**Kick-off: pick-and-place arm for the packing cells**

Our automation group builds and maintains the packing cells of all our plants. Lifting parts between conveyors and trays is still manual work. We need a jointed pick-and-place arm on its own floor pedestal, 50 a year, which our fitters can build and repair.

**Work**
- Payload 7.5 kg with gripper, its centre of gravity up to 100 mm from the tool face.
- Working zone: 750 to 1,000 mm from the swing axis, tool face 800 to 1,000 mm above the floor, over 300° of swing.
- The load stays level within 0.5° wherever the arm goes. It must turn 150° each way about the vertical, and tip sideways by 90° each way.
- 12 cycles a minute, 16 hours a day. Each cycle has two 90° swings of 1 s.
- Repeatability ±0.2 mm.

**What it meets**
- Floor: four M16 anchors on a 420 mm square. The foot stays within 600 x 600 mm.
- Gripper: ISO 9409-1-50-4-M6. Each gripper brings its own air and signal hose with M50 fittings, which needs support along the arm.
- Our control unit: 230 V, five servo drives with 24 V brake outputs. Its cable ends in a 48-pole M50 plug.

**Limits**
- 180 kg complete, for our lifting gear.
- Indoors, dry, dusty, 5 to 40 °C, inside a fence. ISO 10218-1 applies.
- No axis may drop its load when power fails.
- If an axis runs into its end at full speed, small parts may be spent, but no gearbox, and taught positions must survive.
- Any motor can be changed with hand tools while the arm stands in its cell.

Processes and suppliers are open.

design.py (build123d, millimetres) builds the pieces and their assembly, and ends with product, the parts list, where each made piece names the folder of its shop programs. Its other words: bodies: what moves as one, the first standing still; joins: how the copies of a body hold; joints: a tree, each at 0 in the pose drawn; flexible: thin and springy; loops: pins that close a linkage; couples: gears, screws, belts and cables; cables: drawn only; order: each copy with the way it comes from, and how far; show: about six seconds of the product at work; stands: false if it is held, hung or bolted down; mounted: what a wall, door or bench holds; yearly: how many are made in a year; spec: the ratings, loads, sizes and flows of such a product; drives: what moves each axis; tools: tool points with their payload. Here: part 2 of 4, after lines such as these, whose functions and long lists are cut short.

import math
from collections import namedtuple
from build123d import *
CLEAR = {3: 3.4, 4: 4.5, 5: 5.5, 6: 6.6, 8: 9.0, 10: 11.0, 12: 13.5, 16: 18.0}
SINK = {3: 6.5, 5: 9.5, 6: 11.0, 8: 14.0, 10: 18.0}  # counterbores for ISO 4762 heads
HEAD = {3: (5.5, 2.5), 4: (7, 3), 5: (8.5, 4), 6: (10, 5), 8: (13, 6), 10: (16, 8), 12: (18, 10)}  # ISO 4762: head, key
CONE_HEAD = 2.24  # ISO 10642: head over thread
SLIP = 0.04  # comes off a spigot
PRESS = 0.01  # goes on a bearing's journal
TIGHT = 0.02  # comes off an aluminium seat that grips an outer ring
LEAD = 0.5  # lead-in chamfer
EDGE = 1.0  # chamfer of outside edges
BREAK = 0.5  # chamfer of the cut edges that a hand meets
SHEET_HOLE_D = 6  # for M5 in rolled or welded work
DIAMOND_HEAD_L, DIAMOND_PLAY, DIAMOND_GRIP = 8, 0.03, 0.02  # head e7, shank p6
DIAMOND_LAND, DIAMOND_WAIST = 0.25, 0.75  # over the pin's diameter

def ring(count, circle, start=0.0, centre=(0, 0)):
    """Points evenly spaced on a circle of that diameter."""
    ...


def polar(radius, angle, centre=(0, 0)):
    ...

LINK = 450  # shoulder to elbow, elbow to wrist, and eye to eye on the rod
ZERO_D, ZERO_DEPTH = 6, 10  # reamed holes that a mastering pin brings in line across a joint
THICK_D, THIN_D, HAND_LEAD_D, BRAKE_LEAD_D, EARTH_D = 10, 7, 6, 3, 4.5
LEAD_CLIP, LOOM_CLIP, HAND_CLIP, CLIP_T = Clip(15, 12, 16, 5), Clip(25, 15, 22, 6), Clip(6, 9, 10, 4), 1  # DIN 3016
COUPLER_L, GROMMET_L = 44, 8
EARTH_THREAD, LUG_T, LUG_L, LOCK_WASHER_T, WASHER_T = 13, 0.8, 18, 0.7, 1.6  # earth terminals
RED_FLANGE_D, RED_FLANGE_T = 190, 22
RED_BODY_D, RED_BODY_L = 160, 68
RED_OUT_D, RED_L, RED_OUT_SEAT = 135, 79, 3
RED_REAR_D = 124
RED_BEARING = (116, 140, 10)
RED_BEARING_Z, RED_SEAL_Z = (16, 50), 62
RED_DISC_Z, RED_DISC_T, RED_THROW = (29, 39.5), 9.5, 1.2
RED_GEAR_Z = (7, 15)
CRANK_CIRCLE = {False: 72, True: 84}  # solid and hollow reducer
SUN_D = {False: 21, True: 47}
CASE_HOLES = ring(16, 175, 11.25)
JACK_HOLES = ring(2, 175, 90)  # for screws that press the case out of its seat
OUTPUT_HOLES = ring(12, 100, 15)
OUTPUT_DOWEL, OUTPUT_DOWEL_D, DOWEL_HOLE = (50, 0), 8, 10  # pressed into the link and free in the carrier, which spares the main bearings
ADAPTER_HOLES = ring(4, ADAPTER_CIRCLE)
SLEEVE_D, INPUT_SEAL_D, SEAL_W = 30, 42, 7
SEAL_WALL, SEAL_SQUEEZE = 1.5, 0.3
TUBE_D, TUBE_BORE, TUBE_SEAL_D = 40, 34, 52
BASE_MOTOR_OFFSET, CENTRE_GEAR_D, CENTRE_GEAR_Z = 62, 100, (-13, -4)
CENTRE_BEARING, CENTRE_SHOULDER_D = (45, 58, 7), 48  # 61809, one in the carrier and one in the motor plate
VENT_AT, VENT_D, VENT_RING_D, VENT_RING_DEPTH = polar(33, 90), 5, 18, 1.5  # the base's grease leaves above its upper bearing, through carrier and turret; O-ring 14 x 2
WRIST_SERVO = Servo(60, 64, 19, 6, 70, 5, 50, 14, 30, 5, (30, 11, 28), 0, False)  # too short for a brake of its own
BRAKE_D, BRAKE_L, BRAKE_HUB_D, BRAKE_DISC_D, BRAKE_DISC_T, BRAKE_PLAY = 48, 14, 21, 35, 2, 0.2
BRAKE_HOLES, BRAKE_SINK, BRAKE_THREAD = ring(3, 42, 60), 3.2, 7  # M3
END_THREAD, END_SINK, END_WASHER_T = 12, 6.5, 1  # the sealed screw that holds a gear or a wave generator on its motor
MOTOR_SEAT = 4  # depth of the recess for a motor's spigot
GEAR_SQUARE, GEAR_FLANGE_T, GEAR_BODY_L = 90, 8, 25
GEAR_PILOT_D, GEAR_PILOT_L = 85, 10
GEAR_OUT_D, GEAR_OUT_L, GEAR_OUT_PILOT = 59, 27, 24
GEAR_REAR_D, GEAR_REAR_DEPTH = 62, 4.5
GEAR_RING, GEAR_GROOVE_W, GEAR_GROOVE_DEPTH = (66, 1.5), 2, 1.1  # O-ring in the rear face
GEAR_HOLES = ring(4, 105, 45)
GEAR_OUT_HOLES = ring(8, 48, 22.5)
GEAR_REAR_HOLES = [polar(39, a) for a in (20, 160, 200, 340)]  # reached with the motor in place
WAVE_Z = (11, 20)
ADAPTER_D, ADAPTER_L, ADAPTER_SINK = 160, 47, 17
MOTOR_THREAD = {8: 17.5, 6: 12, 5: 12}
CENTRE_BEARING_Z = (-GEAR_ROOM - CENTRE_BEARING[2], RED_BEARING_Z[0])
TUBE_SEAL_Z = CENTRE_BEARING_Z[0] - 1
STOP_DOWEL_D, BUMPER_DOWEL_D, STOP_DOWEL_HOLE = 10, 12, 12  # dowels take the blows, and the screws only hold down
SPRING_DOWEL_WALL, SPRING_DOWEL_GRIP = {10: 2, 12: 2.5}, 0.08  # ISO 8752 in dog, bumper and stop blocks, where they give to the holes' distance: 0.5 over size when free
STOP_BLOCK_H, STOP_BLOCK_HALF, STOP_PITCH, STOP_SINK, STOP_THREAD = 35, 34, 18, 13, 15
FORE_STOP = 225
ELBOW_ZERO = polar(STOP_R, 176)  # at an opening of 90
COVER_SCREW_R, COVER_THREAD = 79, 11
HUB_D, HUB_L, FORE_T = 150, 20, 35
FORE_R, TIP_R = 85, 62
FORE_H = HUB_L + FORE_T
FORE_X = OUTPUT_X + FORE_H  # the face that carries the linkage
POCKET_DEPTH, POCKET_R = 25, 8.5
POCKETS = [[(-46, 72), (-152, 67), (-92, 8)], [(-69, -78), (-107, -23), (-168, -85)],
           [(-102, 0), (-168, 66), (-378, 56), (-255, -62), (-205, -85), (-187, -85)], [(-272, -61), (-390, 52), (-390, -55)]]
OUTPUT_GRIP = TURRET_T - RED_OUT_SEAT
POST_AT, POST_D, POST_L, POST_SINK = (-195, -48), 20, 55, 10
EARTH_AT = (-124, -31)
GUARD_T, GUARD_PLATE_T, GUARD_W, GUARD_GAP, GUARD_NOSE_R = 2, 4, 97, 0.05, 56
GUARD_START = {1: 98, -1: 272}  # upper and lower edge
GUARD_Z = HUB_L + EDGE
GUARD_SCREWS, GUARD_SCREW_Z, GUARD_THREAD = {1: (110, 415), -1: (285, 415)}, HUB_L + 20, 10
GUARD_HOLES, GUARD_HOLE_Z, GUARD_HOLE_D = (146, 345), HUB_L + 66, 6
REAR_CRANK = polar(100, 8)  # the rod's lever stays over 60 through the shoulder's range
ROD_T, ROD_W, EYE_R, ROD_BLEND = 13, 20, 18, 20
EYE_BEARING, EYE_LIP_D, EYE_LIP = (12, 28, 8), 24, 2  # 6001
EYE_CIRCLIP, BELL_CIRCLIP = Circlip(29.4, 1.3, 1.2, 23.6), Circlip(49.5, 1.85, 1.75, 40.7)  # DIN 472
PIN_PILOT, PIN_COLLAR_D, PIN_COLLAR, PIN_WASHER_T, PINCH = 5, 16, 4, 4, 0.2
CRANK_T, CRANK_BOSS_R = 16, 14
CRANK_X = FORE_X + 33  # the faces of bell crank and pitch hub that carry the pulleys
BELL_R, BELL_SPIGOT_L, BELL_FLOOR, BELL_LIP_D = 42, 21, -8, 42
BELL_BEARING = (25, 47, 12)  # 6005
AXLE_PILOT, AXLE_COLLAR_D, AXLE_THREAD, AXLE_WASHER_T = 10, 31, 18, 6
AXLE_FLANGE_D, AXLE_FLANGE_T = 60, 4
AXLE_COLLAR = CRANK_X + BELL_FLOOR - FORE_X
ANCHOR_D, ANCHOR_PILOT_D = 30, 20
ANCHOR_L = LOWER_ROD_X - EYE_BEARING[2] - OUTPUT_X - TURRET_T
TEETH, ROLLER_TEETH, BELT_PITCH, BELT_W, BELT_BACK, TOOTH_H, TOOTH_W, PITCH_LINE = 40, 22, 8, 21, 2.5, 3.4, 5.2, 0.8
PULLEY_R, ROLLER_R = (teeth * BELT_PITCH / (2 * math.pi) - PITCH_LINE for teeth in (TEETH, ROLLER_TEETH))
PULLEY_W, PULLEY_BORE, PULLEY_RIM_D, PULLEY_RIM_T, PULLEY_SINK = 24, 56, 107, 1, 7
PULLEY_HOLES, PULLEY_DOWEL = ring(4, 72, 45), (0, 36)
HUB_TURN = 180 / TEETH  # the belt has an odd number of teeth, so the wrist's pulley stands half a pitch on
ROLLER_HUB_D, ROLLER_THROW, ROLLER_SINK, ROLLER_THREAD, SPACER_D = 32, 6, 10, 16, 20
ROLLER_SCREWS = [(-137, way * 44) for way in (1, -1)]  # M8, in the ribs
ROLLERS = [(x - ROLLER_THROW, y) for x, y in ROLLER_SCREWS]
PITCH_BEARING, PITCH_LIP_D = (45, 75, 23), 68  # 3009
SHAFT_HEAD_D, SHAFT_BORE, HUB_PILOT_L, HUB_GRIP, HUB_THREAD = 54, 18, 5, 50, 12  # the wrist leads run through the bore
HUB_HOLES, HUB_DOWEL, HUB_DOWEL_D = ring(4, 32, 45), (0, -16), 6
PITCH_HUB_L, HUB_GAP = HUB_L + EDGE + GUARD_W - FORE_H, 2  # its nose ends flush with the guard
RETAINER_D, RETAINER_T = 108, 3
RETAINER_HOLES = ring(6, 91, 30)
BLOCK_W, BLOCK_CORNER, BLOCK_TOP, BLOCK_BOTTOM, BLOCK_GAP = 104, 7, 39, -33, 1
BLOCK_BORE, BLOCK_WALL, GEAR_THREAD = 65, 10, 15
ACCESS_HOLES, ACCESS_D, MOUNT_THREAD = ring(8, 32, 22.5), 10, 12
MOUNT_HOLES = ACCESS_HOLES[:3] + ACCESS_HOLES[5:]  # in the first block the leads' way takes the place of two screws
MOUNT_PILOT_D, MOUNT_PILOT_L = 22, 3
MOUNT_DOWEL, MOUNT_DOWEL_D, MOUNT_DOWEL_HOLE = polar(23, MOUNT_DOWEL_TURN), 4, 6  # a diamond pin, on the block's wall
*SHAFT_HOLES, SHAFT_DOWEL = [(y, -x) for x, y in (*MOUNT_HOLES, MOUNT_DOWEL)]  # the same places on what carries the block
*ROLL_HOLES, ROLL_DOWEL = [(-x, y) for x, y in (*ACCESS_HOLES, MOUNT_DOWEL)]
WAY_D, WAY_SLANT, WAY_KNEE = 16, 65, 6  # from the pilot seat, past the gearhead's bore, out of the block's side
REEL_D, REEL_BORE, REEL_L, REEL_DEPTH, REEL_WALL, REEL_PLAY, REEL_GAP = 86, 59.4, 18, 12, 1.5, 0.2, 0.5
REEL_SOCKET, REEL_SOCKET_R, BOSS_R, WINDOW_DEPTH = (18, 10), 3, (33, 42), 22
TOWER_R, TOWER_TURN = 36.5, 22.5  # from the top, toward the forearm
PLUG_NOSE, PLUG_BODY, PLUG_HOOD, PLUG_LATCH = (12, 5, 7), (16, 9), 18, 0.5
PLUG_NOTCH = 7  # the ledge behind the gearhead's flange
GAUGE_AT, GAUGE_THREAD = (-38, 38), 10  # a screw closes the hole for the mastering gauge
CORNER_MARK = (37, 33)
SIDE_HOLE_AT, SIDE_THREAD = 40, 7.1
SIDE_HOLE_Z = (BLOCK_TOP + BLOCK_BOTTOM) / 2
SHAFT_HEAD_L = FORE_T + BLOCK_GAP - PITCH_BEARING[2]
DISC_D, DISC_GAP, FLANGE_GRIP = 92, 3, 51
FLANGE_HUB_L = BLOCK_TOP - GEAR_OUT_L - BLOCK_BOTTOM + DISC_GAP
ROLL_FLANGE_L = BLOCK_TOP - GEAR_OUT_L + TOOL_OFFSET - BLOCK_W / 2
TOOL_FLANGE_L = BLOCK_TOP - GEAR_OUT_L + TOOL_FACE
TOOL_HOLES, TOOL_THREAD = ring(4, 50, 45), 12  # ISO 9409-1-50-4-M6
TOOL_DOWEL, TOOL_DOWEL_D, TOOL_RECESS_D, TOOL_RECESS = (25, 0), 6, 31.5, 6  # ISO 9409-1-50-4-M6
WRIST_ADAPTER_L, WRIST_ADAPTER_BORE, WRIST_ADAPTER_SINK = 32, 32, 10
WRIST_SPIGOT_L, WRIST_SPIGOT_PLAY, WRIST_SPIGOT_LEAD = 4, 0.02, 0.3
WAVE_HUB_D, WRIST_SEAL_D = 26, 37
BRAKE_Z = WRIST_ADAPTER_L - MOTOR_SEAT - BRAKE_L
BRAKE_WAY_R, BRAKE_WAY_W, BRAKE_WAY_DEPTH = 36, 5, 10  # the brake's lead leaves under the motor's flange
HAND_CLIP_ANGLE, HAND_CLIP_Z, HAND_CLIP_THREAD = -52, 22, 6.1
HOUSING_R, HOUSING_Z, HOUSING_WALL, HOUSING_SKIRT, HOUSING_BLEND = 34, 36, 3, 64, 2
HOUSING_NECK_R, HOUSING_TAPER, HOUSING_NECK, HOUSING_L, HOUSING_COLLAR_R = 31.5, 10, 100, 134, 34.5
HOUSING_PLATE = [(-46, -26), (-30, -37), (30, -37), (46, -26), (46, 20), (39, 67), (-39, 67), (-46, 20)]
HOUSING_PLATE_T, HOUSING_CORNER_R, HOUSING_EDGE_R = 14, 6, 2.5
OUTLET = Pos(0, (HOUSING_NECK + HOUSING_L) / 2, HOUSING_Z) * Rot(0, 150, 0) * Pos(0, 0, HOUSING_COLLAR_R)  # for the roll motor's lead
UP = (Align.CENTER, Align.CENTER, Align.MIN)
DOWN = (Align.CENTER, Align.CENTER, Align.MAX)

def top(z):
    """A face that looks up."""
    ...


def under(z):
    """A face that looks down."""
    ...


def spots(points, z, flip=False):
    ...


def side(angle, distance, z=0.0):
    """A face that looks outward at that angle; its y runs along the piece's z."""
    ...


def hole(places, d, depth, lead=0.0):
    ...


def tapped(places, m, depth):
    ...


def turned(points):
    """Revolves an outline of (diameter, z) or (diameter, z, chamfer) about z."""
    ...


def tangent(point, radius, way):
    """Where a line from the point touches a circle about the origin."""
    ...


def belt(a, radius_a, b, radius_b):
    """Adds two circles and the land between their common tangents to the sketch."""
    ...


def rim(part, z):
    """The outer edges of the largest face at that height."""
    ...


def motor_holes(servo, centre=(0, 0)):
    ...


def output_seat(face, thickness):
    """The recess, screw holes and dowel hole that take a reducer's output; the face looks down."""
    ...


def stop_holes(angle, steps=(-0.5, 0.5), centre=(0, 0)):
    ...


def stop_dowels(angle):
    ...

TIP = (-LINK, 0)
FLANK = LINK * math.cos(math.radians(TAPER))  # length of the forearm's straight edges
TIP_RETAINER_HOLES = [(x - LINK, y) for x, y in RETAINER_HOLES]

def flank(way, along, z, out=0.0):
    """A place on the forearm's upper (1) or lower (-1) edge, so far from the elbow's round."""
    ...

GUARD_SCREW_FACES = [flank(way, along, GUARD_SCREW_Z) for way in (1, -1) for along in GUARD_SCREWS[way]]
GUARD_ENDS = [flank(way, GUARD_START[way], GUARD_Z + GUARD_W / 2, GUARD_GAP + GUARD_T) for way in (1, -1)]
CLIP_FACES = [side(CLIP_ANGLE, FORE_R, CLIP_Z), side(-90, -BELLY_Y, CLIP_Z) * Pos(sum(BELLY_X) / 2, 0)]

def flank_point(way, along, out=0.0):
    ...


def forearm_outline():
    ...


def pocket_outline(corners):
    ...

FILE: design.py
def make_forearm():
    with BuildPart() as p:
        extrude(Pos(0, 0, HUB_L) * forearm_outline(), FORE_T, dir=(0, 0, 1))
        chamfer(rim(p, HUB_L) + rim(p, FORE_H), EDGE)
        Cylinder(HUB_D / 2, HUB_L, align=UP)
        chamfer(rim(p, 0), BREAK)
        for corners in POCKETS:
            extrude(Pos(0, 0, HUB_L) * pocket_outline(corners), POCKET_DEPTH, dir=(0, 0, 1), mode=Mode.SUBTRACT)
            chamfer(p.edges(Select.LAST).group_by(Axis.Z)[0], BREAK)
        output_seat(0, FORE_H)
        hole(spots(OUTPUT_HOLES, FORE_H), SINK[8], FORE_H - RED_OUT_SEAT - OUTPUT_GRIP, BREAK)
        hole([top(FORE_H)], BELL_BEARING[0], AXLE_PILOT, LEAD)
        tapped([top(FORE_H - AXLE_PILOT)], 8, AXLE_THREAD)
        hole(spots([TIP], FORE_H), PITCH_BEARING[1] - PRESS, PITCH_BEARING[2], LEAD)
        hole(spots([TIP], FORE_H), PITCH_LIP_D, FORE_T)
        tapped(spots(TIP_RETAINER_HOLES, FORE_H), 5, COVER_THREAD)
        hole(spots([POST_AT], FORE_H), 8, FORE_T)
        tapped(spots(ROLLER_SCREWS, FORE_H), 8, ROLLER_THREAD)
        tapped(spots(stop_holes(FORE_STOP), HUB_L, True), 8, STOP_THREAD)
        hole(spots(stop_dowels(FORE_STOP), HUB_L, True), STOP_DOWEL_D, STOP_DOWEL_HOLE + 1)
        hole(spots([ELBOW_ZERO], FORE_H), ZERO_D, FORE_T)
        tapped(spots([EARTH_AT], HUB_L, True), 6, EARTH_THREAD)
        tapped(GUARD_SCREW_FACES + CLIP_FACES, 5, GUARD_THREAD)
    return p.part


def make_guard_band():
    inner, outer = GUARD_GAP, GUARD_GAP + GUARD_T
    with BuildPart() as p:
        with BuildSketch(Plane.XY.offset(GUARD_Z)):
            with BuildLine():
                for out in (inner, outer):
                    ThreePointArc(flank_point(1, FLANK, out), (-LINK - TIP_R - out, 0), flank_point(-1, FLANK, out))
                for way in (1, -1):
                    Polyline(flank_point(way, FLANK, inner), flank_point(way, GUARD_START[way], inner), flank_point(way, GUARD_START[way], outer), flank_point(way, FLANK, outer))
            make_face()
        extrude(amount=GUARD_W, dir=(0, 0, 1))
        ends = [p.edges().sort_by_distance(face.position)[0] for face in GUARD_ENDS]
        outside = [(-LINK - TIP_R - outer, 0), *[flank_point(way, (GUARD_START[way] + FLANK) / 2, outer) for way in (1, -1)]]
        chamfer([p.edges().sort_by_distance((*at, z))[0] for at in outside for z in (GUARD_Z, GUARD_Z + GUARD_W)] + ends, BREAK)
        hole([f * top(outer) for f in GUARD_SCREW_FACES], SHEET_HOLE_D, GUARD_T)
        hole([flank(1, along, GUARD_HOLE_Z, outer) for along in GUARD_HOLES], GUARD_HOLE_D, GUARD_T)
    return p.part


def guard_plate_outline():
    upper, lower = (flank_point(way, GUARD_START[1], GUARD_GAP) for way in (1, -1))
    with BuildSketch() as s:
        with BuildLine():
            a = Polyline(tangent(upper, GUARD_NOSE_R, -1), upper, flank_point(1, FLANK, GUARD_GAP))
            b = Polyline(flank_point(-1, FLANK, GUARD_GAP), lower, tangent(lower, GUARD_NOSE_R, 1))
            ThreePointArc(a @ 1, (-LINK - TIP_R - GUARD_GAP, 0), b @ 0)
            ThreePointArc(b @ 1, (GUARD_NOSE_R, 0), a @ 0)
        make_face()
        for centre, d in ((TIP, PULLEY_BORE), (ELBOW_ZERO, ZERO_D)):
            with Locations(centre):
                Circle(d / 2 + HUB_GAP, mode=Mode.SUBTRACT)
    return s.sketch


def make_guard_plate():
    with BuildPart() as p:
        extrude(guard_plate_outline(), GUARD_PLATE_T, dir=(0, 0, 1))
        chamfer(rim(p, 0) + rim(p, GUARD_PLATE_T), BREAK)
        hole([Pos(*TIP) * under(0), Pos(*TIP) * top(GUARD_PLATE_T)], PULLEY_BORE + 2 * HUB_GAP, GUARD_PLATE_T, BREAK)
    return p.part


POST_SECTION = [(CLEAR[8], 0), (POST_D, 0, LEAD), (POST_D, POST_L, EDGE), (SINK[8], POST_L), (SINK[8], POST_L - POST_SINK), (CLEAR[8], POST_L - POST_SINK)]


def make_conduit_post():
    with BuildPart() as p:
        turned(POST_SECTION)
    return p.part


# ================================================================ levelling rod and belt
ROD_EYES = [(0, 0), (LINK, 0)]
EYE_CIRCLIP_Z, BELL_CIRCLIP_Z = EYE_LIP + EYE_BEARING[2], BELL_FLOOR + 2 * BELL_BEARING[2]


def rod_outline():
    with BuildSketch() as s:
        Rectangle(LINK, ROD_W, align=(Align.MIN, Align.CENTER))
        with Locations(*ROD_EYES):
            Circle(EYE_R)
        fillet([v for v in s.vertices() if abs(abs(v.Y) - ROD_W / 2) < 0.01], ROD_BLEND)
    return s.sketch


def make_link_rod():
    with BuildPart() as p:
        extrude(rod_outline(), ROD_T)
        hole(spots(ROD_EYES, ROD_T), EYE_BEARING[1] - TIGHT, ROD_T - EYE_LIP, LEAD)
        hole(spots(ROD_EYES, EYE_CIRCLIP_Z, True), EYE_CIRCLIP.groove_d, EYE_CIRCLIP.groove_w)
        hole(spots(ROD_EYES, ROD_T), EYE_LIP_D, ROD_T)
    return p.part


def pin_section(m, pilot_d, pilot_l, collars, journal_d, width):
    """A hollow pin round a screw: pilot below z = 0, collars (diameter, top) above, then a journal just shorter than its bearings."""
    points, z = [(m + 0.5, PINCH - pilot_l), (pilot_d - SLIP / 2, PINCH - pilot_l, LEAD), (pilot_d - SLIP / 2, 0)], 0
    for d, end in collars:
        points += [(d, z), (d, end)]
        z = end
    return points + [(journal_d + PRESS, z), (journal_d + PRESS, z + width - PINCH, LEAD), (m + 0.5, z + width - PINCH)]


def washer_section(m, d, thickness):
    """Takes a countersunk head."""
    return [(CLEAR[m], 0), (d, 0), (d, thickness, LEAD), (CONE_HEAD * m, thickness), (CLEAR[m], thickness - (CONE_HEAD * m - CLEAR[m]) / 2)]


ROD_PIN_SECTION = pin_section(6, EYE_BEARING[0], PIN_PILOT, [(PIN_COLLAR_D, PIN_COLLAR)], EYE_BEARING[0], EYE_BEARING[2])
ANCHOR_SECTION = pin_section(6, ANCHOR_PILOT_D, PIN_PILOT, [(ANCHOR_D, ANCHOR_L - PIN_COLLAR), (PIN_COLLAR_D, ANCHOR_L)], EYE_BEARING[0], EYE_BEARING[2])
AXLE_SECTION = pin_section(8, BELL_BEARING[0], AXLE_PILOT, [(AXLE_FLANGE_D, AXLE_FLANGE_T), (AXLE_COLLAR_D, AXLE_COLLAR)], BELL_BEARING[0], 2 * BELL_BEARING[2])
AXLE_WASHER_SECTION, PIN_WASHER_SECTION = washer_section(8, AXLE_COLLAR_D, AXLE_WASHER_T), washer_section(6, PIN_COLLAR_D, PIN_WASHER_T)
PULLEY_Z = CRANK_X - FORE_X  # above the forearm's face
SPACER_SECTION = [(CLEAR[8], 0), (SPACER_D, 0, LEAD), (SPACER_D, PULLEY_Z, LEAD), (CLEAR[8], PULLEY_Z)]


def make_roller_spacer():
    with BuildPart() as p:
        turned(SPACER_SECTION)
    return p.part


def make_pin_washer():
    with BuildPart() as p:
        turned(PIN_WASHER_SECTION)
    return p.part


def make_rod_pin():
    with BuildPart() as p:
        turned(ROD_PIN_SECTION)
    return p.part


def make_anchor_pin():
    with BuildPart() as p:
        turned(ANCHOR_SECTION)
    return p.part


def make_elbow_axle():
    with BuildPart() as p:
        turned(AXLE_SECTION)
    return p.part


def make_axle_washer():
    with BuildPart() as p:
        turned(AXLE_WASHER_SECTION)
    return p.part


def crank_outline():
    with BuildSketch() as s:
        belt((0, 0), BELL_R, REAR_CRANK, CRANK_BOSS_R)
    return s.sketch


def pulley_seat(face):
    hole([face * Pos(*at) for at in PULLEY_HOLES], 6, CRANK_T)
    hole([face * Pos(*PULLEY_DOWEL)], HUB_DOWEL_D, DOWEL_HOLE)


def make_bell_crank():
    pin = Pos(*REAR_CRANK) * under(-CRANK_T)
    with BuildPart() as p:
        extrude(crank_outline(), CRANK_T, dir=(0, 0, -1))
        turned([(0, 0), (PULLEY_BORE - SLIP, 0), (PULLEY_BORE - SLIP, BELL_SPIGOT_L, LEAD), (0, BELL_SPIGOT_L)])
        hole([top(BELL_SPIGOT_L)], BELL_BEARING[1] - TIGHT, BELL_SPIGOT_L - BELL_FLOOR, LEAD)
        hole([top(0)], BELL_LIP_D, CRANK_T)
        hole([under(BELL_CIRCLIP_Z)], BELL_CIRCLIP.groove_d, BELL_CIRCLIP.groove_w)
        pulley_seat(top(0))
        hole([pin], EYE_BEARING[0], PIN_PILOT, LEAD)
        hole([pin], 6, CRANK_T)
    return p.part


HUB_OUTSIDE = [(SHAFT_HEAD_D, 0, LEAD), (SHAFT_HEAD_D, PULLEY_Z - CRANK_T), (2 * BELL_R, PULLEY_Z - CRANK_T, LEAD), (2 * BELL_R, PULLEY_Z, LEAD),
               (PULLEY_BORE - SLIP, PULLEY_Z), (PULLEY_BORE - SLIP, PITCH_HUB_L, EDGE)]
HUB_SEAT = top(PULLEY_Z) * Rot(0, 0, HUB_TURN)
HUB_INSIDE = [(SHAFT_BORE, PITCH_HUB_L), (SHAFT_BORE, HUB_PILOT_L + 1), (MOUNT_PILOT_D, HUB_PILOT_L + 1), (MOUNT_PILOT_D, 0, LEAD)]


def make_pitch_hub():
    with BuildPart() as p:
        turned(HUB_OUTSIDE + HUB_INSIDE)
        pulley_seat(HUB_SEAT)
        hole(spots([HUB_DOWEL], 0, True), HUB_DOWEL_D, DOWEL_HOLE + 1)
        hole(spots(HUB_HOLES, PITCH_HUB_L), CLEAR[6], PITCH_HUB_L)
        hole(spots(HUB_HOLES, PITCH_HUB_L), SINK[6], PITCH_HUB_L - HUB_GRIP)
    return p.part


SHAFT_END = SHAFT_HEAD_L + PITCH_BEARING[2] - PINCH
SHAFT_SECTION = [(SHAFT_BORE, -MOUNT_PILOT_L), (MOUNT_PILOT_D - SLIP, -MOUNT_PILOT_L, LEAD), (MOUNT_PILOT_D - SLIP, 0), (SHAFT_HEAD_D, 0, LEAD), (SHAFT_HEAD_D, SHAFT_HEAD_L),
                 (PITCH_BEARING[0] + PRESS, SHAFT_HEAD_L), (PITCH_BEARING[0] + PRESS, SHAFT_END, LEAD), (MOUNT_PILOT_D - SLIP, SHAFT_END),
                 (MOUNT_PILOT_D - SLIP, SHAFT_END + HUB_PILOT_L, LEAD), (SHAFT_BORE, SHAFT_END + HUB_PILOT_L)]


def make_pitch_shaft():
    with BuildPart() as p:
        turned(SHAFT_SECTION)
        tapped(spots(SHAFT_HOLES, 0, True), 5, MOUNT_THREAD)
        tapped(spots(HUB_HOLES, SHAFT_END), 6, HUB_THREAD)
        hole(spots([HUB_DOWEL], SHAFT_END), HUB_DOWEL_D, DOWEL_HOLE)
        hole(spots([SHAFT_DOWEL], 0, True), MOUNT_DOWEL_D, MOUNT_DOWEL_HOLE)
    return p.part


def retainer_outline():
    with BuildSketch() as s:
        Circle(RETAINER_D / 2)
        Circle(PITCH_LIP_D / 2, mode=Mode.SUBTRACT)
        with Locations(*RETAINER_HOLES):
            Circle(CLEAR[5] / 2, mode=Mode.SUBTRACT)
    return s.sketch


def make_bearing_retainer():
    with BuildPart() as p:
        extrude(retainer_outline(), RETAINER_T)
    return p.part


# ================================================================ wrist
SIDE_HOLES = [(-SIDE_HOLE_AT, SIDE_HOLE_Z), (SIDE_HOLE_AT, SIDE_HOLE_Z)]
SIDE_ANGLES = (90, 180, 270)
WAY_L = BLOCK_W / 2 / math.sin(math.radians(WAY_SLANT))
WAY_MOUTH = Pos(BLOCK_W / 2 - WAY_KNEE, 0) * side(180 + WAY_SLANT, WAY_L)  # in the block's -y face
MOUNT = side(0, BLOCK_W / 2)
REEL_Z = BLOCK_BOTTOM + REEL_DEPTH
WINDOW = side(270, BLOCK_W / 2, REEL_Z + REEL_SOCKET[1] / 2)
TOWER = MOUNT * Rot(0, 0, TOWER_TURN) * Pos(0, TOWER_R)  # on the tool block
MARK_FACE = side(90, BLOCK_W / 2) * Pos(*CORNER_MARK)


def block_outline():
    with BuildSketch() as s:
        Rectangle(BLOCK_W, BLOCK_W)
        chamfer(s.vertices(), BLOCK_CORNER)
    return s.sketch


def gearhead_block(mount_holes):
    """What both blocks have. z runs along the gearhead, toward the motor; a block is screwed on by its +x wall, through the holes in the -x wall."""
    access = side(180, BLOCK_W / 2)
    with BuildPart() as p:
        extrude(Pos(0, 0, BLOCK_BOTTOM) * block_outline(), BLOCK_TOP - BLOCK_BOTTOM)
        chamfer(rim(p, BLOCK_TOP) + rim(p, BLOCK_BOTTOM), LEAD)
        hole([top(BLOCK_TOP)], GEAR_PILOT_D, GEAR_PILOT_L + 1, LEAD)
        hole([top(BLOCK_TOP)], BLOCK_BORE, BLOCK_TOP - BLOCK_BOTTOM)
        tapped(spots(GEAR_HOLES, BLOCK_TOP), 8, GEAR_THREAD)
        hole([access * Pos(*at) for at in ACCESS_HOLES], ACCESS_D, BLOCK_W - BLOCK_WALL)
        hole([MOUNT * Pos(*at) for at in mount_holes], CLEAR[5], BLOCK_WALL)
        hole([MOUNT], MOUNT_PILOT_D, MOUNT_PILOT_L + 1, LEAD)
        hole([MOUNT * Pos(*MOUNT_DOWEL)], MOUNT_DOWEL_D, MOUNT_DOWEL_HOLE + 1)
        tapped([MARK_FACE] + [side(a, BLOCK_W / 2) * Pos(*at) for a in SIDE_ANGLES for at in SIDE_HOLES], 4, SIDE_THREAD)
        tapped(spots([GAUGE_AT], BLOCK_BOTTOM, True), 5, GAUGE_THREAD)
    return p.part


def window_outline():
    """Its round front corners lie beyond the boss, over the case."""
    with BuildSketch() as s:
        with Locations((0, -REEL_SOCKET_R / 2)):
            RectangleRounded(REEL_SOCKET[0] + 2 * REEL_PLAY, REEL_SOCKET[1] + REEL_SOCKET_R + 2 * REEL_PLAY, REEL_SOCKET_R)
    return s.sketch


def make_wrist_block():
    plain = gearhead_block(MOUNT_HOLES)
    with BuildPart() as p:
        add(plain)
        hole([MOUNT], SHAFT_BORE, BLOCK_WALL)
        hole([WAY_MOUTH * top(WAY_D / 2)], WAY_D, WAY_L + WAY_D / 2)
        hole([under(BLOCK_BOTTOM)], REEL_D, REEL_DEPTH, LEAD)
        extrude(WINDOW * window_outline(), -WINDOW_DEPTH, mode=Mode.SUBTRACT)
    return p.part


def notch_outline():
    """Runs out of the block's top."""
    with BuildSketch() as s:
        with Locations((0, -PLUG_BODY[1] / 2 - 2)):
            RectangleRounded(PLUG_BODY[0] + 2 * REEL_GAP, 1.5 * PLUG_HOOD, REEL_SOCKET_R, align=(Align.CENTER, Align.MIN))
    return s.sketch


def make_tool_block():
    plain = gearhead_block(ACCESS_HOLES)
    with BuildPart() as p:
        add(plain)
        extrude(TOWER * notch_outline(), -PLUG_NOTCH, mode=Mode.SUBTRACT)
    return p.part


WRIST_SPIGOT = [(GEAR_REAR_D - WRIST_SPIGOT_PLAY, -WRIST_SPIGOT_L, WRIST_SPIGOT_LEAD), (GEAR_REAR_D - WRIST_SPIGOT_PLAY, 0)]
WRIST_RIM = [(DISC_D, 0, LEAD), (DISC_D, WRIST_ADAPTER_L, EDGE)]
WRIST_SEATS = [(WRIST_SERVO.spigot, WRIST_ADAPTER_L, LEAD), (WRIST_SERVO.spigot, BRAKE_Z + BRAKE_L), (BRAKE_D, BRAKE_Z + BRAKE_L, LEAD), (BRAKE_D, BRAKE_Z), (WRIST_ADAPTER_BORE, BRAKE_Z),
               (WRIST_ADAPTER_BORE, SEAL_W - WRIST_SPIGOT_L)]
WRIST_SEAL_SEAT = [(WRIST_SEAL_D, SEAL_W - WRIST_SPIGOT_L), (WRIST_SEAL_D, -WRIST_SPIGOT_L, LEAD)]
WRIST_ADAPTER_SECTION = WRIST_SPIGOT + WRIST_RIM + WRIST_SEATS + WRIST_SEAL_SEAT
HAND_CLIP_FACE = side(HAND_CLIP_ANGLE, DISC_D / 2, HAND_CLIP_Z) * Rot(0, 0, -90)


def brake_way_outline():
    with BuildSketch() as s:
        with Locations((BRAKE_WAY_R, 0)):
            SlotOverall(BRAKE_WAY_R - BRAKE_D / 2 + BRAKE_WAY_W, BRAKE_WAY_W, align=(Align.MAX, Align.CENTER))
    return s.sketch


def make_wrist_adapter():
    """The seal lies toward the gearhead, so that the brake runs dry."""
    with BuildPart() as p:
        turned(WRIST_ADAPTER_SECTION)
        tapped(spots(motor_holes(WRIST_SERVO), WRIST_ADAPTER_L), 5, MOTOR_THREAD[5])
        hole(spots(GEAR_REAR_HOLES, WRIST_ADAPTER_L), CLEAR[5], WRIST_ADAPTER_L)
        hole(spots(GEAR_REAR_HOLES, WRIST_ADAPTER_L), SINK[5], WRIST_ADAPTER_SINK)
        tapped(spots(BRAKE_HOLES, BRAKE_Z), 3, BRAKE_THREAD)
        extrude(top(WRIST_ADAPTER_L) * brake_way_outline(), -BRAKE_WAY_DEPTH, mode=Mode.SUBTRACT)
        tapped([HAND_CLIP_FACE], HAND_CLIP.screw, HAND_CLIP_THREAD)
    return p.part


def flange_section(length):
    """z = 0 lies on the gearhead's output, and z runs away from it."""
    return [(0, -MOUNT_PILOT_L), (GEAR_OUT_PILOT - SLIP, -MOUNT_PILOT_L, LEAD), (GEAR_OUT_PILOT - SLIP, 0), (GEAR_OUT_D, 0, LEAD), (GEAR_OUT_D, FLANGE_HUB_L),
            (DISC_D, FLANGE_HUB_L, LEAD), (DISC_D, length, EDGE)]


ROLL_SECTION = flange_section(ROLL_FLANGE_L) + [(MOUNT_PILOT_D - SLIP, ROLL_FLANGE_L), (MOUNT_PILOT_D - SLIP, ROLL_FLANGE_L + MOUNT_PILOT_L, LEAD), (0, ROLL_FLANGE_L + MOUNT_PILOT_L)]
ROTOR_SEAT_D, ROTOR_SEAT_Z = REEL_D + 2 * REEL_GAP, FLANGE_HUB_L + REEL_L - REEL_DEPTH - DISC_GAP
TOWER_SLOT = Rot(0, 0, -TOWER_TURN) * Pos(0, TOWER_R)
TOOL_SECTION = flange_section(TOOL_FLANGE_L) + [(0, TOOL_FLANGE_L)]
ROLL_FIXING_HOLES = ring(8, 48)  # between the block's screws


def tower_outline(play=0.0):
    with BuildSketch() as s:
        SlotOverall(REEL_SOCKET[0] - 2 * play, REEL_SOCKET[1] - 2 * play)
    return s.sketch


def make_roll_flange():
    with BuildPart() as p:
        turned(ROLL_SECTION)
        with BuildSketch(Plane.XY.offset(FLANGE_HUB_L)):
            Circle(ROTOR_SEAT_D / 2)
            Circle(GEAR_OUT_D / 2, mode=Mode.SUBTRACT)
        extrude(amount=ROTOR_SEAT_Z - FLANGE_HUB_L, mode=Mode.SUBTRACT)
        extrude(TOWER_SLOT * top(ROTOR_SEAT_Z) * tower_outline(), ROLL_FLANGE_L - ROTOR_SEAT_Z, mode=Mode.SUBTRACT)
        hole(spots(ROLL_FIXING_HOLES, ROLL_FLANGE_L), CLEAR[5], ROLL_FLANGE_L)
        hole(spots(ROLL_FIXING_HOLES, ROLL_FLANGE_L), SINK[5], ROLL_FLANGE_L - FLANGE_GRIP)
        tapped(spots(ROLL_HOLES, ROLL_FLANGE_L), 5, MOUNT_THREAD)
        hole(spots([ROLL_DOWEL], ROLL_FLANGE_L), MOUNT_DOWEL_D, MOUNT_DOWEL_HOLE)
    return p.part

def make_tool_flange():
    with BuildPart() as p:
        turned(TOOL_SECTION)
        hole(spots(GEAR_OUT_HOLES, TOOL_FLANGE_L), CLEAR[5], TOOL_FLANGE_L)
        hole(spots(GEAR_OUT_HOLES, TOOL_FLANGE_L), SINK[5], TOOL_FLANGE_L - FLANGE_GRIP)
        hole([top(TOOL_FLANGE_L)], TOOL_RECESS_D, TOOL_RECESS, LEAD)
        tapped(spots(TOOL_HOLES, TOOL_FLANGE_L), 6, TOOL_THREAD)
        hole(spots([TOOL_DOWEL], TOOL_FLANGE_L), TOOL_DOWEL_D, DOWEL_HOLE)
    return p.part


def housing_body(wall):
    """The elbow's outside, or with a wall its inside: a dome on a skirt, and a slimmer neck to the rear."""
    radius, skirt = HOUSING_R - wall, HOUSING_SKIRT - wall
    with BuildPart() as p:
        for r, length in ((radius, skirt), (HOUSING_NECK_R - wall, HOUSING_L - wall)):
            with BuildSketch(Plane.XZ):
                with Locations((0, HOUSING_Z)):
                    Circle(r)
            extrude(amount=-length)
        with BuildSketch(Plane.XZ):
            Rectangle(2 * radius, HOUSING_Z, align=(Align.CENTER, Align.MIN))
        extrude(amount=-skirt)
        with BuildSketch(Plane.XZ):
            with BuildLine():
                Polyline((0, HOUSING_Z + radius), (0, 0), (-radius, 0), (-radius, HOUSING_Z))
                RadiusArc((-radius, HOUSING_Z), (0, HOUSING_Z + radius), radius)
            make_face()
        revolve(axis=Axis.Z, revolution_arc=180)
    return p.part


def make_cable_housing():
    outside, inside = housing_body(0), housing_body(HOUSING_WALL)
    with BuildPart() as p:
        with BuildSketch() as plate:
            Polygon(*HOUSING_PLATE, align=None)
            fillet(plate.vertices(), HOUSING_CORNER_R)
        extrude(amount=HOUSING_PLATE_T)
        fillet(rim(p, HOUSING_PLATE_T), HOUSING_EDGE_R)
        with BuildSketch(Plane.XZ) as blend:  # from the plate into the skirt
            corner = (-HOUSING_R - HOUSING_BLEND, HOUSING_PLATE_T + HOUSING_BLEND)
            with Locations(corner):
                Rectangle(-corner[0], corner[1], align=(Align.MIN, Align.MAX))
                Circle(HOUSING_BLEND, mode=Mode.SUBTRACT)
        revolve(blend.sketch, Axis.Z, 180)
        for turn in (0, 180):
            extrude(Rot(0, 0, turn) * blend.sketch, HOUSING_SKIRT, dir=(0, 1, 0))
        add(outside)
        with Locations(Pos(0, HOUSING_SKIRT, HOUSING_Z) * Rot(-90, 0, 0)):
            Cone(HOUSING_R, HOUSING_NECK_R, HOUSING_TAPER, align=UP)
        with BuildSketch(Plane.XZ.offset(-HOUSING_NECK)):
            with Locations((0, HOUSING_Z)):
                Circle(HOUSING_COLLAR_R)
        extrude(amount=HOUSING_NECK - HOUSING_L)
        fillet([e for e in p.edges().filter_by(GeomType.CIRCLE) if abs(e.radius - HOUSING_COLLAR_R) < 0.01], HOUSING_EDGE_R)
        add(inside, mode=Mode.SUBTRACT)
        hole(spots(SIDE_HOLES, HOUSING_PLATE_T), CLEAR[4], HOUSING_PLATE_T)
        hole([OUTLET], WAY_D, 2 * GROMMET_L)
    return p.part


# ================================================================ bought: reducers (z = 0 is the case's rear face)
def make_ring(bore, outside, width, edge=0.3):
    with BuildPart() as p:
        turned([(bore, 0, edge), (outside, 0, edge), (outside, width, edge), (bore, width, edge)])
    return p.part


def make_lip_seal(bore, outside, width):
    """Its channel opens toward z = 0, where the grease is; lip and rim are drawn into shaft and seat by their squeeze."""
    lip, rim_d = bore - 2 * SEAL_SQUEEZE, outside + SEAL_SQUEEZE
    with BuildPart() as p:
        turned([(rim_d, 0), (rim_d, width, LEAD), (bore + 2, width), (lip, 2), (lip, 1), (lip + 2 * SEAL_WALL, 1), (bore + 2 + 2 * SEAL_WALL, width - SEAL_WALL),
                (rim_d - 2 * SEAL_WALL, width - SEAL_WALL), (rim_d - 2 * SEAL_WALL, 0)])
    return p.part


def make_reducer_case():
    seat, width = RED_BEARING[1:]
    first, second = RED_BEARING_Z
    with BuildPart() as p:
        turned([(RED_REAR_D, 0, LEAD), (RED_FLANGE_D, 0, LEAD), (RED_FLANGE_D, RED_FLANGE_T), (RED_BODY_D - SLIP, RED_FLANGE_T), (RED_BODY_D - SLIP, RED_BODY_L, EDGE),
                (seat, RED_BODY_L), (seat, second), (128, second), (128, first + width), (seat, first + width), (seat, first), (RED_REAR_D, first)])
        hole(spots(CASE_HOLES, 0, True), CLEAR[6], RED_FLANGE_T)
        hole(spots(JACK_HOLES, 0, True), 8, RED_FLANGE_T)
        hole(spots(ADAPTER_HOLES, 0, True), 6, 13)
    return p.part


def make_reducer_carrier(hollow):
    hub, first, second = RED_BEARING[0], *RED_BEARING_Z
    with BuildPart() as p:
        turned([(0, second), (hub, second), (hub, RED_BODY_L + 0.5), (RED_OUT_D - SLIP, RED_BODY_L + 0.5), (RED_OUT_D - SLIP, RED_L, LEAD), (0, RED_L)])
        with Locations(top(first)):
            Cylinder(hub / 2, RED_BEARING[2], align=UP)
        with Locations(*spots(ring(3, CRANK_CIRCLE[True], 60), first)):
            Cylinder(12, second - first, align=UP)
        hole(spots(ring(3, CRANK_CIRCLE[hollow]), first, True), 16, second + 8 - first)
        hole(spots(OUTPUT_HOLES, RED_L), 8, 16)
        hole(spots([OUTPUT_DOWEL], RED_L), OUTPUT_DOWEL_D, DOWEL_HOLE)
        if hollow:
            hole([under(first)], CENTRE_BEARING[1], CENTRE_BEARING[2])
            hole([under(first)], TUBE_SEAL_D, CENTRE_BEARING[2] + 1)
            with Locations(top(second)):
                Cylinder(TUBE_D / 2, second - TUBE_SEAL_Z + SEAL_W + 2, align=DOWN)
            hole([top(RED_L)], TUBE_BORE, 2 * RED_L)
            hole(spots([VENT_AT], RED_L), VENT_D, RED_L - RED_SEAL_Z + VENT_D)
            hole([side(90, hub / 2, RED_SEAL_Z - 2)], VENT_D, hub / 2 - VENT_AT[1])
    return p.part


def make_cycloid_disc(hollow):
    with BuildPart() as p:
        Cylinder(62.5, RED_DISC_T, align=UP)
        hole([top(RED_DISC_T)], TUBE_D + 4, RED_DISC_T)
        hole(spots(ring(3, CRANK_CIRCLE[hollow]), RED_DISC_T), 24, RED_DISC_T)
        hole(spots(ring(3, CRANK_CIRCLE[True], 60), RED_DISC_T), 28, RED_DISC_T)
    return p.part


def make_crankshaft(hollow):
    """With its planet gear and two eccentrics."""
    with BuildPart() as p:
        planet = CRANK_CIRCLE[hollow] - SUN_D[hollow] - 0.6
        turned([(0, RED_GEAR_Z[0]), (planet, RED_GEAR_Z[0]), (planet, RED_GEAR_Z[1]), (16, RED_GEAR_Z[1]), (16, RED_BEARING_Z[1] + 8), (0, RED_BEARING_Z[1] + 8)])
        with Locations((RED_THROW, 0, RED_DISC_Z[0]), (-RED_THROW, 0, RED_DISC_Z[1])):
            Cylinder(12, RED_DISC_T, align=UP)
    return p.part


def keyed_bore(face, servo, depth):
    hole([face], servo.shaft, depth, LEAD)
    with Locations(face * Pos(servo.shaft / 2, 0)):
        Box(servo.key - 0.6, servo.key, depth, align=DOWN, mode=Mode.SUBTRACT)


def make_input_gear(servo, teeth_d, shoulder, end):
    start = MOTOR_SEAT - ADAPTER_L
    with BuildPart() as p:
        turned([(0, start), (SLEEVE_D, start), (SLEEVE_D, shoulder, LEAD), (teeth_d, shoulder), (teeth_d, end, LEAD), (0, end)])
        keyed_bore(under(start), servo, servo.shaft_l - MOTOR_SEAT)
        hole([top(end)], CLEAR[5], end - start)
        hole([top(end)], SINK[5], END_SINK)
    return p.part


def make_centre_gear():
    """A wheel for the pinion and a sun for the planets, between two journals; it clears the cable tube."""
    (journal, _, width), (lower, upper), (start, end) = CENTRE_BEARING, CENTRE_BEARING_Z, CENTRE_GEAR_Z
    with BuildPart() as p:
        turned([(TUBE_D + 1, lower), (journal, lower, LEAD), (journal, lower + width), (CENTRE_SHOULDER_D, lower + width), (CENTRE_SHOULDER_D, start), (CENTRE_GEAR_D, start), (CENTRE_GEAR_D, end),
                (SUN_D[True], end), (SUN_D[True], upper), (journal, upper), (journal, upper + width, LEAD), (TUBE_D + 1, upper + width)])
    return p.part


def make_gearhead_case():
    """z = 0 lies on the wrist block, and z runs toward the motor."""
    with BuildPart() as p:
        with BuildSketch():
            Rectangle(GEAR_SQUARE, GEAR_SQUARE)
            Circle(61, mode=Mode.INTERSECT)
        extrude(amount=GEAR_FLANGE_T)
        turned([(0, -GEAR_PILOT_L), (GEAR_PILOT_D - SLIP, -GEAR_PILOT_L, LEAD), (GEAR_PILOT_D - SLIP, GEAR_FLANGE_T), (GEAR_SQUARE - 1, GEAR_FLANGE_T), (GEAR_SQUARE - 1, GEAR_BODY_L), (0, GEAR_BODY_L)])
        hole([top(GEAR_BODY_L)], GEAR_REAR_D, GEAR_REAR_DEPTH, WRIST_SPIGOT_LEAD)
        with BuildSketch(Plane.XY.offset(GEAR_BODY_L)):
            Circle((sum(GEAR_RING) + GEAR_GROOVE_W) / 2)
            Circle((sum(GEAR_RING) - GEAR_GROOVE_W) / 2, mode=Mode.SUBTRACT)
        extrude(amount=-GEAR_GROOVE_DEPTH, mode=Mode.SUBTRACT)
        hole([top(GEAR_BODY_L)], 51, GEAR_BODY_L)
        hole([under(-GEAR_PILOT_L)], GEAR_OUT_D + 3, GEAR_PILOT_L + GEAR_FLANGE_T)
        hole([under(2 - GEAR_PILOT_L)], 79, GEAR_PILOT_L)
        hole(spots(GEAR_HOLES, GEAR_FLANGE_T), CLEAR[8], GEAR_FLANGE_T)
        hole(spots(GEAR_REAR_HOLES, GEAR_BODY_L), 5, 11)
    return p.part


def make_flexspline():
    with BuildPart() as p:
        turned([(0, -GEAR_OUT_L), (GEAR_OUT_D, -GEAR_OUT_L, LEAD), (GEAR_OUT_D, 2), (50.4, 2), (50.4, 20), (48.6, 20), (48.6, 0), (0, 0)])
        hole([under(-GEAR_OUT_L)], GEAR_OUT_PILOT, MOUNT_PILOT_L + 1, LEAD)
        hole(spots(GEAR_OUT_HOLES, -GEAR_OUT_L, True), 5, 12)
    return p.part


def make_wave_generator():
    """The end screw draws the floor of its hub onto the end of the motor's shaft. The cam floats on the hub by an Oldham coupling, and centres itself in the flexspline."""
    motor, (start, cam_end) = GEAR_BODY_L + WRIST_ADAPTER_L, WAVE_Z
    end = GEAR_BODY_L + BRAKE_Z - 1
    with BuildPart() as p:
        turned([(0, start), (48.5, start, LEAD), (48.5, cam_end), (WAVE_HUB_D, cam_end), (WAVE_HUB_D, end, LEAD), (0, end)])
        keyed_bore(top(end), WRIST_SERVO, end - motor + WRIST_SERVO.shaft_l)
        hole([under(start)], CLEAR[5], end - start)
        hole([under(start)], SINK[5], END_SINK)
    return p.part


def make_wrist_brake():
    """Coil, springs and plates; the disc runs between the plates."""
    with BuildPart() as p:
        turned([(BRAKE_HUB_D + 1, 0), (BRAKE_D - SLIP, 0, LEAD), (BRAKE_D - SLIP, BRAKE_L), (BRAKE_HUB_D + 1, BRAKE_L)])
        hole([under(BRAKE_DISC_T - BRAKE_PLAY / 2)], BRAKE_DISC_D + 1, BRAKE_DISC_T + BRAKE_PLAY)
        hole(spots(BRAKE_HOLES, BRAKE_L), CLEAR[3], BRAKE_L)
        hole(spots(BRAKE_HOLES, BRAKE_L), SINK[3], BRAKE_SINK)
    return p.part


def make_brake_disc():
    """Its hub floats on the motor's key."""
    with BuildPart() as p:
        Cylinder(BRAKE_HUB_D / 2, BRAKE_L, align=UP)
        with Locations(top(BRAKE_DISC_T)):
            Cylinder(BRAKE_DISC_D / 2, BRAKE_DISC_T, align=UP)
        keyed_bore(top(BRAKE_L), WRIST_SERVO, BRAKE_L)
    return p.part


# ================================================================ bought: clock spring (z = 0 is the case's back, and y points to the socket)
BOSS_MOUTH = side(90, BOSS_R[1], REEL_SOCKET[1] / 2)
TOWER_MOUTH = Pos(0, TOWER_R) * under(ROTOR_SEAT_Z - ROLL_FLANGE_L - REEL_L) * Rot(0, 0, 180)


def reel_socket(mouth):
    width, height, depth = PLUG_NOSE
    with Locations(mouth):
        Box(width, height, depth, align=DOWN, mode=Mode.SUBTRACT)
    with Locations(mouth * top(-depth)):
        Box(width + 2 * PLUG_LATCH + REEL_PLAY, height, 2, align=UP, mode=Mode.SUBTRACT)


def make_reel_case():
    wall, inside = REEL_GAP - REEL_L, REEL_D - 2 * REEL_WALL
    with BuildPart() as p:
        turned([(REEL_BORE + 1, 0), (REEL_D - REEL_PLAY, 0, LEAD), (REEL_D - REEL_PLAY, wall), (inside, wall), (inside, -REEL_WALL), (REEL_BORE + 1, -REEL_WALL)])
        with BuildSketch(BOSS_MOUTH) as boss:
            Rectangle(*REEL_SOCKET)
            fillet(boss.vertices().group_by(Axis.Y)[-1], REEL_SOCKET_R)
        extrude(amount=BOSS_R[0] - BOSS_R[1])
        reel_socket(BOSS_MOUTH)
    return p.part


def make_reel_rotor():
    sleeve, lid, floor = REEL_BORE + 2 * REEL_WALL, REEL_D - 2 * REEL_WALL - 2 * REEL_PLAY, -REEL_WALL - REEL_PLAY
    with BuildPart() as p:
        turned([(REEL_BORE, floor), (sleeve, floor), (sleeve, REEL_WALL - REEL_L), (lid, REEL_WALL - REEL_L), (lid, -REEL_L), (REEL_BORE, -REEL_L)])
        extrude(TOWER_MOUTH * tower_outline(REEL_PLAY), ROTOR_SEAT_Z - ROLL_FLANGE_L)
        reel_socket(TOWER_MOUTH)
    return p.part


def reel_plug_end(neck, hood):
    """Where the lead leaves the plug, along z."""
    return side(90, PLUG_HOOD - PLUG_BODY[1] / 2, neck + hood / 2)


def make_reel_plug(neck, hood):
    """Stands on the socket's mouth; its lead leaves along +y."""
    (width, height, depth), (body_w, body_h) = PLUG_NOSE, PLUG_BODY
    with BuildPart() as p:
        Box(width, height, depth, align=DOWN)
        with Locations(top(-depth)):
            Box(width + 2 * PLUG_LATCH, height, 1.9, align=UP)
        with BuildSketch():
            RectangleRounded(body_w, body_h, REEL_SOCKET_R)
        extrude(amount=neck + hood)
        with Locations((0, 0, neck)):
            Box(body_h + 2, PLUG_HOOD - body_h / 2, hood, align=(Align.CENTER, Align.MIN, Align.MIN))
    return p.part


# ================================================================ bought: servo motors (z = 0 is the mounting face, the shaft points up)
def servo_room(s):
    """Bore of the case, and the heights of front wall, stator's end, brake's end and rear bearing's end."""
    return s.frame - 14, -0.12 * s.length, (-0.58 if s.braked else -0.71) * s.length, -0.74 * s.length, -0.83 * s.length


def make_servo_case(s):
    bore, front, _, brake, rear = servo_room(s)
    with BuildPart() as p:
        with BuildSketch() as body:
            Rectangle(s.frame, s.frame)
            chamfer(body.vertices(), s.frame / 2 - s.flat)
            with Locations(*motor_holes(s)):
                Circle(s.screw + 0.5, mode=Mode.SUBTRACT)
        extrude(amount=-s.length)
        chamfer(rim(p, -s.length), LEAD)
        with BuildSketch():
            Rectangle(s.frame, s.frame)
            Circle(s.circle / 2 + 1.4 * s.screw, mode=Mode.INTERSECT)
        extrude(amount=-s.flange)
        Cylinder((s.spigot - SLIP) / 2, MOTOR_SEAT - 1, align=UP)
        hole(spots(motor_holes(s), 0), CLEAR[s.screw], s.flange)
        if s.fins:
            with Locations(*[side(a, s.frame / 2, (brake - s.flange) / 2) for a in range(0, 360, 90)]):
                with GridLocations(11, 0, s.fins, 1):
                    Box(3, -brake - s.flange, 3, align=DOWN, mode=Mode.SUBTRACT)
        hole([top(MOTOR_SEAT)], s.shaft + 3, MOTOR_SEAT - rear)
        hole([top(front)], bore, front - brake)
        hole([top(rear)], bore, s.length + rear - 2)
        hole([top(front + 0.09 * s.length)], 2 * s.shaft, 0.09 * s.length - rear + front)
    return p.part


def make_servo_rotor(s):
    bore, front, stator, brake, rear = servo_room(s)
    with BuildPart() as p:
        turned([(0, rear - 3), (s.shaft, rear - 3), (s.shaft, brake), (s.shaft + 3, brake), (s.shaft + 3, stator + 1), (0.6 * bore - 1, stator + 1), (0.6 * bore - 1, front - 1),
                (s.shaft + 3, front - 1), (s.shaft + 3, front), (s.shaft, front), (s.shaft, s.shaft_l, LEAD), (0, s.shaft_l)])
        hole([top(s.shaft_l)], 5, END_THREAD)
        with Locations((s.shaft / 2 - 0.5, 0, MOTOR_SEAT + 4)):
            Box(s.key, s.key, s.shaft_l - MOTOR_SEAT - 6, align=UP)
    return p.part


def make_servo_stator(s):
    bore, front, stator, _, _ = servo_room(s)
    with BuildPart() as p:
        turned([(0.6 * bore, stator), (bore, stator), (bore, front), (0.6 * bore, front)])
    return p.part


def make_servo_brake(s):
    bore, _, stator, brake, _ = servo_room(s)
    with BuildPart() as p:
        turned([(s.shaft + 3.4, brake + 0.5), (bore, brake + 0.5), (bore, stator - 1), (s.shaft + 3.4, stator - 1)])
    return p.part


def make_servo_encoder(s):
    """The read head round the shaft's end, and its board."""
    bore, _, _, _, rear = servo_room(s)
    with BuildPart() as p:
        turned([(s.shaft + 1, rear), (0.7 * bore, rear), (0.7 * bore, rear - 4), (0.9 * bore, rear - 4), (0.9 * bore, rear - 5.6), (0, rear - 5.6), (0, rear - 4), (s.shaft + 1, rear - 4)])
    return p.part


def make_servo_bearing(s):
    return make_ring(s.shaft, 2 * s.shaft, 0.09 * s.length)


def servo_bearings(s):
    _, front, _, _, rear = servo_room(s)
    return [top(front), top(rear)]


def make_socket_box(s):
    """Stands on z = 0; its keyed socket looks along +x."""
    width, height, length = s.box
    with BuildPart() as p:
        with BuildSketch(Plane.XZ):
            Trapezoid(width + 6, height, 75, align=(Align.CENTER, Align.MIN))
        extrude(amount=length / 2, both=True)
        chamfer(p.edges().filter_by(Axis.Y).group_by(Axis.Z)[-1], height / 5)
        with Locations((width / 4, 0, height / 2)):
            Box(width, length / 2, height - 5, align=(Align.MIN, Align.CENTER, Align.CENTER), mode=Mode.SUBTRACT)
            Box(2, length / 2 + 1.2, height - 5, align=(Align.MIN, Align.CENTER, Align.CENTER), mode=Mode.SUBTRACT)
    return p.part


def make_motor_plug(s):
    """The wrist motors' plugs are angled: their lead leaves along the motor's side."""
    width, height, length = s.box
    hood = s.frame / 2 + THIN_D + 3 if s == WRIST_SERVO else 0.75 * width + 3
    with BuildPart() as p:
        with Locations((width / 4, 0, height / 2)):
            Box(width / 2, length / 2, height - 5, align=(Align.MIN, Align.CENTER, Align.CENTER))
            Box(1.9, length / 2 + 1, height - 5, align=(Align.MIN, Align.CENTER, Align.CENTER))  # latch
        with Locations((width / 2 + 3, 0, height / 2)):
            Box(hood - width / 2 - 3, length / 2 + 4, height - 2, align=(Align.MIN, Align.CENTER, Align.CENTER))
    return p.part


def box_place(s, turned_round=False):
    return side(90, s.frame / 2, s.box[2] / 2 + LEAD - s.length) * Rot(0, 0, 0 if turned_round else 180)


def plug_end(s):
    """Where the lead enters the plug, along z."""
    return Pos(s.frame / 2 + THIN_D / 2 + 2, 0, 1) if s == WRIST_SERVO else Pos(0.75 * s.box[0] + 3, 0, s.box[1] / 2) * Rot(0, -90, 0)


# ================================================================ bought: belt drive
def toothed_outline(radius, teeth):
    with BuildSketch() as s:
        Circle(radius)
        with PolarLocations(radius - TOOTH_H + TOOTH_W / 2, teeth):
            Circle(TOOTH_W / 2, mode=Mode.SUBTRACT)
    return s.sketch


def make_pulley():
    """It has one flange, and is screwed on by either face."""
    with BuildPart() as p:
        extrude(toothed_outline(PULLEY_R, TEETH), PULLEY_W)
        Cylinder(PULLEY_RIM_D / 2, PULLEY_RIM_T, align=UP)
        hole([under(0), top(PULLEY_W)], PULLEY_BORE, PULLEY_W, LEAD)
        hole(spots(PULLEY_HOLES, PULLEY_W), CLEAR[6], PULLEY_W)
        hole(spots(PULLEY_HOLES, PULLEY_W) + spots(PULLEY_HOLES, 0, True), SINK[6], PULLEY_SINK)
        hole(spots([PULLEY_DOWEL], PULLEY_W), HUB_DOWEL_D, PULLEY_W)
    return p.part


def make_roller():
    with BuildPart() as p:
        extrude(toothed_outline(ROLLER_R, ROLLER_TEETH), PULLEY_W - 2 * LEAD)
        hole([under(0)], ROLLER_HUB_D + 0.1, PULLEY_W)
    return p.part


def belt_outline(out):
    """Round both pulleys and both rollers."""
    with BuildSketch() as s:
        Polygon((0, 0), ROLLERS[0], TIP, ROLLERS[1], align=None)
        for pulley in ((0, 0), TIP):
            for roller in ROLLERS:
                belt(pulley, PULLEY_R + out, roller, ROLLER_R + out)
    return s.sketch


def make_belt():
    outside, inside = belt_outline(BELT_BACK), belt_outline(0)
    with BuildPart() as p:
        extrude(outside, BELT_W, dir=(0, 0, 1))
        extrude(inside, BELT_W, dir=(0, 0, 1), mode=Mode.SUBTRACT)
    return p.part


def make_roller_hub():
    with BuildPart() as p:
        Cylinder(ROLLER_HUB_D / 2, PULLEY_W, align=UP)
        hole(spots([(ROLLER_THROW, 0)], PULLEY_W), CLEAR[8], PULLEY_W)
        hole(spots([(ROLLER_THROW, 0)], PULLEY_W), SINK[8], ROLLER_SINK)
        with BuildSketch(Plane.XY.offset(PULLEY_W)):  # for the key that turns it
            with Locations((-ROLLER_HUB_D / 4, 0)):
                RegularPolygon(3, 6, major_radius=False)
        extrude(amount=-ROLLER_SINK, mode=Mode.SUBTRACT)
    return p.part


# ================================================================ bought: small parts
def hex_key(z, across, depth):
    with BuildSketch(Plane.XY.offset(z)) as key:
        RegularPolygon(across / 2, 6, major_radius=False)
    extrude(key.sketch, -depth, mode=Mode.SUBTRACT)


def make_cap_screw(m, length):
    head, key = HEAD[m]
    with BuildPart() as p:
        turned([(0, -length), (m, -length, min(0.6, 0.12 * m)), (m, 0), (head, 0), (head, m, m / 12), (0, m)])
        hex_key(m, key, 0.55 * m)
    return p.part


def make_sunk_screw(m, length):
    with BuildPart() as p:
        turned([(0, -length), (m, -length, m / 10), (m, (1 - CONE_HEAD) * m / 2), (CONE_HEAD * m, 0), (0, 0)])
        hex_key(0, {6: 4, 8: 5, 12: 8}[m], 0.44 * m)
    return p.part


def make_button_screw(m, length):
    head, height, key = {4: (7.6, 2.2, 2.5), 5: (9.5, 2.75, 3), 6: (10.5, 3.3, 4)}[m]
    with BuildPart() as p:
        turned([(0, -length), (m, -length, min(0.6, 0.12 * m)), (m, 0), (head, 0), *[(d * head, z * height) for d, z in ((1, 0.15), (0.9, 0.4), (0.7, 0.76), (0.42, 1), (0, 1))]])
        hex_key(height, key, 0.6 * height)
    return p.part


def make_dowel(d, length):
    with BuildPart() as p:
        turned([(0, 0), (d, 0, d / 10), (d, length, d / 10), (0, length)])
    return p.part


def make_diamond_pin(d, shank_l=DOWEL_HOLE, head_l=DIAMOND_HEAD_L):
    """The shank stands on z = 0 and the head hangs under it, relieved toward +x and -x."""
    shank, head, land, waist = d + DIAMOND_GRIP, d - DIAMOND_PLAY, DIAMOND_LAND * d, DIAMOND_WAIST * d
    point = math.sqrt(head ** 2 - land ** 2) / 2 * waist / (waist - land)
    with BuildPart() as p:
        turned([(0, -head_l), (head, -head_l, d / 8), (head, 0), (shank, 0), (shank, shank_l, LEAD), (0, shank_l)])
        with BuildSketch():
            Circle(shank)
            Polygon((waist / 2, 0), (0, point), (-waist / 2, 0), (0, -point), align=None, mode=Mode.SUBTRACT)
        extrude(amount=-head_l, mode=Mode.SUBTRACT)
    return p.part


def make_spring_dowel(d, length):
    wall = SPRING_DOWEL_WALL[d]
    with BuildPart() as p:
        turned([(d - 2 * wall, 0), (d + SPRING_DOWEL_GRIP, 0, wall / 2), (d + SPRING_DOWEL_GRIP, length, wall / 2), (d - 2 * wall, length)])
        Box(d, wall / 2, length, align=(Align.MIN, Align.CENTER, Align.MIN), mode=Mode.SUBTRACT)
    return p.part


def make_o_ring(bore, cord):
    with BuildPart() as p:
        Torus((bore + cord) / 2, cord / 2)
    return p.part


def make_circlip(clip):
    """As it sits in its groove, with the holes for the pliers beside its gap."""
    middle = (clip.groove_d + clip.inside) / 4
    with BuildPart() as p:
        with BuildSketch():
            Circle(clip.groove_d / 2)
            Circle(clip.inside / 2, mode=Mode.SUBTRACT)
            with Locations((middle, 0)):
                Rectangle(middle, 6, mode=Mode.SUBTRACT)
            with Locations(*[polar(middle - 0.4, way * math.degrees(5 / middle)) for way in (1, -1)]):
                Circle(0.6, mode=Mode.SUBTRACT)
        extrude(amount=clip.thickness)
    return p.part


def make_ring_terminal():
    """Its barrel points along +x."""
    with BuildPart() as p:
        with BuildSketch():
            belt((0, 0), 6, (LUG_L - 4, 0), 2)
            Circle(3.2, mode=Mode.SUBTRACT)
        extrude(amount=LUG_T)
        with Locations((LUG_L, 0, 0)):
            Box(8, EARTH_D + 2, EARTH_D + 1, align=(Align.MAX, Align.CENTER, Align.MIN))
    return p.part
